Builders of coating systems and leak-test stands need to turn a vacuum line through a right angle between chamber, valve and pump, often where there is no room for a hose. They need a rigid 90 degree elbow with an ISO-K63 clamp flange at each port, which a fitter can point in any direction and reuse for years. It carries air, nitrogen and argon, hangs from its neighbours without a bracket, and is wiped down with alcohol. Nothing inside may shed, outgas or trap gas.

We sell 600 a year, in lots of 50 to 100. Our shop does sheet forming, welding, brazing, machining, tube work, polishing, vacuum cleaning and helium testing; we buy from foundries, forges, platers, rubber moulders and fittings stockists.

| Need | Target or limit |
|---|---|
| Ports | ISO 1609: 95 mm outside, 12 mm thick, recess 70 mm across and 4.5 mm deep |
| Customers' centring rings | lip 69.7 mm across, 2 mm high; FKM O-ring 76 mm inside, 5.3 mm cord |
| Customers' clamps | claws in the back, 80 to 90 mm across, 2 mm deep; or a bolt ring on a 3 mm wire round the rim, centred 5.5 mm from the face |
| Port axis to the other sealing face | 88 ± 0.5 mm, to fit existing lines |
| Angle between faces | 90 ± 0.5° |
| Air conductance, high vacuum | at least 100 l/s |
| Pressure inside | 1e-7 mbar to 1.5 bar absolute |
| Helium leak | at most 5e-9 mbar l/s |
| Bake | 150 °C |
| Moment from the line, either port | 50 N m |
| Mass | at most 1.2 kg |
| Works cost | at most €85 |

# The design

**What the line asks of the elbow**

Air pressure is a small load here. The 50 N m from a valve hanging on the line is the real one, and it must be carried at 150 °C, where an annealed low-carbon stainless steel yields at about 130 MPa instead of 170. Conductance sets the bore, the 88 mm leg limits the bend, and the leak limit favours few welds, all within reach.

**Four ways round the corner**

| Layout | Result at the brief's limits |
|---|---|
| Milled from solid | A 136 × 136 × 95 mm block weighs 14 kg, for an elbow of about 1 kg. Loses on cost. |
| Casting with machined ports | Needs a pattern or tool for 600 a year, and any porosity counts against the leak limit. |
| Mitred tube | Gas path grows from 143 to 176 mm. With the tube chosen below it gives 99 l/s, and it has a third vacuum weld. |
| One bent tube, two flanges | 114 l/s by the same sum and two welds, both close to a port. Chosen. |

A bought long-radius elbow of 1.5 diameters has a 95 mm radius and cannot fit an 88 mm leg. A short one of 63.5 mm radius needs a stub at each end and two more welds, or necked flanges from about twice the length of bar.

**Choosing the tube**

For air, a long tube passes 12d³/l in l/s, with sizes in cm; the entrance passes 11.6 l/s per cm² and acts in series.

- 60.3 × 2 tube: 150 and 289 l/s, together 99. Just short.
- 63.5 × 2 tube, bore 59.5: 177 and 322 l/s, together 114. Chosen. For so short a tube this sum reads about a tenth high: Clausing's factor gives 0.32 × 322, or 103, before any loss in the bend.

The wall is settled by bending and mass. On a 78 mm radius the outside of the bend stretches by 31.75/78, or 41%, so a 2 mm wall thins to about 1.4 mm. A bend also flattens under moment, which multiplies the plain bending stress by about 1.95/h^(2/3), where h = tR/r². I take the thinned wall all round, which is the safe side:

- 1.5 mm stock: about 155 MPa at 50 N m. On this safe basis, that is over the yield at bake.
- 2 mm stock: 11.8 MPa × 8.3, about 98 MPa. Passes.
- 3 mm stock: easier to bend, but the elbow reaches about 1.22 kg. Too heavy.

Annealed 6061 aluminium tube typically breaks at 25 to 30% stretch, short of the 41% that this bend asks. 316L costs more and earns that against chlorides, which the brief does not have; air, nitrogen, argon and alcohol leave 304L unharmed. So everything is 304L, whose low carbon protects the weld zones from corrosion.

**Spending the 88 mm leg**

From the sealing face to the other port's axis, the leg divides into a 4.5 mm recess, a 1.5 mm weld lip, 4 mm of straight tube and the 78 mm radius. Starting the bend behind the flange would cut the radius to 76 mm and raise the stretch to 42%. The gain is small, but this tube is already close to wrinkling, so I let the bend begin inside the flange.

The customers' rings have a 2 mm lip and would seat in a 2.5 mm recess, which would leave room for an 80 mm radius and 40% stretch. But inserts that reach deeper would not seat, so the recess has the standard 4.5 mm. That leaves 41% stretch and a little more risk of wrinkles, which trial bends must settle.

**A weld that traps no gas**

An outside weld would leave the gap between tube and socket open to the vacuum, where it would release gas slowly. I weld inside the bore instead. The gap then opens to the room, and helium sprayed there reaches the seam directly.

- **Tube end:** machined to 63 mm outside and 60.5 mm at the mouth, a 1.25 mm wall, because bending leaves the ends out of round. A 10° taper leads into the 59.5 mm bore.
- **Lip:** 1.5 mm thick with the same 60.5 mm bore, so the two edges melt together without filler.
- **Socket:** 63.2 mm across, 0.1 mm clear a side. It is 3.5 mm deep against 4 mm of spigot, so the tube seats on the lip. A 0.3 mm lead-in keeps the tube's edge out of the socket's corner radius.
- **Relief:** 64.5 mm across behind the socket, because the full 63.5 mm tube starts 2 mm inside the flange's back. It clears the inside of the bend by about 0.45 mm.

At 50 N m the seam's peak line load is M/(πr²), or 17 N/mm. Acting 0.9 mm from the root of the 1.5 mm lip, it gives about 40 MPa. A seam fused through its 0.95 mm land sees 18 MPa (section modulus 2,775 mm³).

**Faces for rings and clamps**

The sealing face is flat from 71 to 94 mm across after its chamfers, wider than the O-ring's track. It is turned to Ra 0.8 or finer, so that the tool marks run in circles and never across the seal. The claw groove and the half-round wire groove follow the brief. Both run all round, so the elbow can point in any direction. Clamp force passes from the groove through the flange to the ring; the tube and weld are outside that path.

**Making 600 a year**

| Piece | Material | Process | What it asks of the shape |
|---|---|---|---|
| Flange, 2 | 304L hollow bar | Turned in two chuckings; claw groove milled, as our lathe has no face-grooving tool | Recess and sealing face cut in one chucking; 0.4 mm radii in the turned inside corners |
| Tube, 1 | 304L annealed tube, 63.5 × 2 | Draw-bent over a mandrel, ends sawn and milled, outside polished | One radius; stock left for round ends |

The cost limit keeps both pieces on stock material and standard tooling. Forging dies would not pay at 1,200 flanges. Bending needs about 130 mm of straight at each end for the dies, so a 383 mm blank leaves some 250 mm of scrap. That is still far less steel than milling from solid.

No bought parts go into the elbow. Customers supply the centring rings and clamps.

**Building it square**

1. Bend, trim, size and polish the tube; turn and mill the flanges; degrease everything.
2. Lay one flange face down in a right-angle fixture and set the tube in its socket.
3. Push on the second flange, claw groove toward the bend.
4. Clamp, tack, and check the angle and both legs. The fixture must hold the angle: the socket only centres the tube, and 0.55 mm of lift at one side of the seat tilts a flange by 0.5°.
5. Weld each seam all round from inside under argon, and dress it flush. The sealing faces stay as turned.
6. Passivate, wash, dry, test with helium, cap and bag.

**Check against the brief**

| Target | Verdict |
|---|---|
| ISO 1609 ports | Met: 95 mm outside, 12 mm thick, recess 70 mm across and 4.5 mm deep |
| Customers' rings | Met: 0.15 mm clear a side, 2.5 mm in depth |
| Clamps and wire | Met: grooves to the given sizes |
| Leg 88 ± 0.5 mm; angle 90 ± 0.5° | Nominally exact; to be tested after welding |
| 100 l/s | Not shown: about 103 before any loss in the bend. A molecular-flow calculation of the bent bore is due before release; if it falls short, the bore must grow |
| 1e-7 mbar to 1.5 bar | Wall met: hoop stress about 3 MPa even with vacuum outside; collapse, by 2E/(1−ν²)·(t/D)³ at 1.4 mm, above 40 bar. Ultimate vacuum to be tested |
| Leak 5e-9 mbar l/s | To be tested on every elbow |
| Nothing inside sheds, outgasses or traps gas | Unbroken inside seams leave no gap open to the vacuum; shedding and outgassing to be tested after washing |
| 150 °C bake | Met: all 304L, 98 MPa against about 130 |
| 50 N m | Met by calculation: 98 MPa in the bend, 40 in the lip; weld depth to be tested on a cut sample |
| 1.2 kg | Met: about 1.03 |
| €85 | Not costed; served by stock bar and tube, one bend and two welds. Material, shop hours and testing must be priced for a lot of 50 before release |

Open risks and limits of use:
- The 2 mm wall may wrinkle or split at this radius, so the first bends are inspected before a lot is run. If they fail, the bending tools, or the wall and radius, must change. Tube standards guarantee 304L only 35 to 40% elongation, so the order must ask for tube certified above 41%.
- Wet chlorine or hydrogen fluoride would call for a nickel alloy such as C-276.

design.py (build123d, millimetres) builds the pieces and their assembly, and ends with product, the parts list, where each made piece names the folder of its shop programs. Its other words: bodies: what moves as one, the first standing still; joins: how the copies of a body hold; order: each copy with the way it comes from, and how far; part_of: the larger machine; yearly: how many are made in a year; spec: the ratings, loads, sizes and flows of such a product.

FILE: design.py
from build123d import *


# Flange: ISO-K63, to ISO 1609; heights are from the sealing face
FLANGE_D = 95
FLANGE_T = 12
RECESS_D = 70  # centres the ISO63 ring
RECESS_DEPTH = 4.5
CLAW_ID = 80  # groove for ISO-K claw clamps
CLAW_OD = 90
CLAW_DEPTH = 2
WIRE_D = 3  # rim groove for the retaining wire of an ISO-F63 bolt ring
WIRE_Z = 5.5
LIP = 1.5  # weld lip behind the recess: it stops the tube, and is thin enough to melt with it
BORE = 60.5  # of the lip and of the tube's mouth
SOCKET_DEPTH = 3.5  # less than the spigot is long, so that the tube seats on the lip
RELIEF_D = 64.5  # behind the socket: room for the bend, which begins inside the flange
CHAMFER = 0.5
EDGE_BREAK = 0.25
CORNER_R = 0.4

# Tube
TUBE_D = 63.5
WALL = 2  # stock; bending thins the outside of the bend to about 1.4
BEND_R = 78
LEG = 88  # port axis to the other sealing face, as on standard ISO63 elbows
SPIGOT_D = 63  # each straight end is cut round to this
SOCKET_PLAY = 0.2  # on the diameter
BLEND = 10  # degrees, from the mouth into the tube's own bore
LEAD_IN = 0.3  # clears the socket's corner

SEAT_Z = RECESS_DEPTH + LIP
SOCKET_D = SPIGOT_D + SOCKET_PLAY
RELIEF_Z = SEAT_Z + SOCKET_DEPTH
TUBE_BORE = TUBE_D - 2 * WALL
TUBE_LEG = LEG - SEAT_Z
SPIGOT_L = TUBE_LEG - BEND_R
STEEL = "stainless steel 304L"


def rims(part, z, *diameters):
    """The circular edges of these diameters at height z."""
    circles = part.edges().filter_by(GeomType.CIRCLE).filter_by_position(Axis.Z, z - 0.01, z + 0.01)
    return [edge for edge in circles if any(abs(2 * edge.radius - d) < 0.01 for d in diameters)]


def make_flange():
    """Sealing face on z = 0, tube socket upward."""
    with BuildPart() as flange:
        with BuildSketch():
            Circle(FLANGE_D / 2)
            Circle(BORE / 2, mode=Mode.SUBTRACT)
        extrude(amount=FLANGE_T)
        # Centring recess
        with BuildSketch():
            Circle(RECESS_D / 2)
        extrude(amount=RECESS_DEPTH, mode=Mode.SUBTRACT)
        # Tube socket and its relief
        with BuildSketch(Plane.XY.offset(SEAT_Z)):
            Circle(SOCKET_D / 2)
        extrude(amount=SOCKET_DEPTH, mode=Mode.SUBTRACT)
        with BuildSketch(Plane.XY.offset(RELIEF_Z)):
            Circle(RELIEF_D / 2)
        extrude(amount=FLANGE_T - RELIEF_Z, mode=Mode.SUBTRACT)
        # Claw groove
        with BuildSketch(Plane.XY.offset(FLANGE_T)):
            Circle(CLAW_OD / 2)
            Circle(CLAW_ID / 2, mode=Mode.SUBTRACT)
        extrude(amount=-CLAW_DEPTH, mode=Mode.SUBTRACT)
        # Rim groove
        with Locations((0, 0, WIRE_Z)):
            Torus(FLANGE_D / 2, WIRE_D / 2, mode=Mode.SUBTRACT)
        # Edges
        fillet(rims(flange, RECESS_DEPTH, RECESS_D) + rims(flange, SEAT_Z, SOCKET_D) + rims(flange, RELIEF_Z, RELIEF_D), CORNER_R)
        chamfer(rims(flange, 0, FLANGE_D, RECESS_D) + rims(flange, FLANGE_T, FLANGE_D), CHAMFER)
        chamfer(rims(flange, FLANGE_T, RELIEF_D, CLAW_ID, CLAW_OD) + rims(flange, RECESS_DEPTH, BORE), EDGE_BREAK)
        chamfer(rims(flange, WIRE_Z - WIRE_D / 2, FLANGE_D) + rims(flange, WIRE_Z + WIRE_D / 2, FLANGE_D), EDGE_BREAK)
    return flange.part


def make_tube():
    """Quarter bend from the origin, up and over toward +x; its ends sit on the flanges' lips."""
    ends = Plane.XY, Plane((TUBE_LEG, 0, TUBE_LEG), z_dir=(-1, 0, 0))
    with BuildPart() as tube:
        with BuildLine(Plane.XZ):
            FilletPolyline((0, 0), (0, TUBE_LEG), (TUBE_LEG, TUBE_LEG), radius=BEND_R)
        with BuildSketch():
            Circle(TUBE_D / 2)
            Circle(TUBE_BORE / 2, mode=Mode.SUBTRACT)
        sweep()
        # Spigots
        with BuildSketch(*ends):
            Circle(TUBE_D / 2)
            Circle(SPIGOT_D / 2, mode=Mode.SUBTRACT)
        extrude(amount=SPIGOT_L, mode=Mode.SUBTRACT)
        # Mouths, true to the spigots, so that each seam has an even wall
        with BuildSketch(*ends):
            Circle(BORE / 2)
        extrude(amount=SPIGOT_L, taper=BLEND, mode=Mode.SUBTRACT)
        # Lead-in for the sockets
        chamfer([tube.faces().sort_by(Axis(end.origin, end.z_dir))[0].outer_wire().edge() for end in ends], LEAD_IN)
    return tube.part


if __name__ == "__main__":
    flange = make_flange()
    assembly = Compound(children=[
        Location((0, 0, 0)) * flange,  # Flange-1
        Location((0, 0, SEAT_Z)) * make_tube(),  # Tube-1
        Location((LEG, 0, LEG), (0, -90, 0)) * flange,  # Flange-2
    ])

product = {
    "name": "ISO-K63 90 degree vacuum elbow",
    "yearly": 600,  # of this one size
    "pieces": {
        "Flange": {"folder": "flange", "material": STEEL, "finish": "stainless steel"},
        "Tube": {"folder": "tube", "material": STEEL, "finish": "polished stainless steel"},
    },
    "bodies": {"elbow": ["Flange-1", "Tube-1", "Flange-2"]},
    # One unbroken TIG seam inside each port, dressed flush, and none outside, so that the sockets trap no gas
    "joins": [["Tube-1", "Flange-1", "weld"], ["Tube-1", "Flange-2", "weld"]],
    # The sockets centre the tube; both flanges are tacked on a right-angle fixture before either is welded
    "order": [
        {"put": ["Flange-1"]},
        {"put": ["Tube-1"], "from": [0, 0, 1], "travel": 20},
        {"put": ["Flange-2"], "from": [1, 0, 0], "travel": 20},
    ],
    "part_of": "vacuum line",
    "spec": {
        "mates": [["Flange-1", "ISO-K63 flange", [0, 0, 0], [0, 0, -1]], ["Flange-2", "ISO-K63 flange", [LEG, 0, LEG], [1, 0, 0]]],
        "vacuum": ["Flange-1", "Tube-1", "Flange-2"],
        "wetted": ["Flange-1", "Tube-1", "Flange-2"],
        "meets": ["air", "N2", "Ar"],
        "mbar": 1e-7,  # pressures and temperatures hold with FKM centring rings, which are sold separately
        "bar": 1.5,  # absolute
        "bake_c": 150,
        "range_c": [-10, 150],
        "grams": 1025,
        "size": [LEG + FLANGE_D / 2, FLANGE_D, LEG + FLANGE_D / 2],
        # Across the wall: the air outside when pumped down, and the rated pressure inside with a vacuum round it
        "loads": [{"in": "Tube-1", "bar": -1}, {"in": "Tube-1", "bar": 1.5}],
        "flows": [{"of": "air", "bar": 1.5, "in": [0, 0, SEAT_Z], "out": [TUBE_LEG, 0, LEG], "bore": TUBE_BORE}],
    },
}
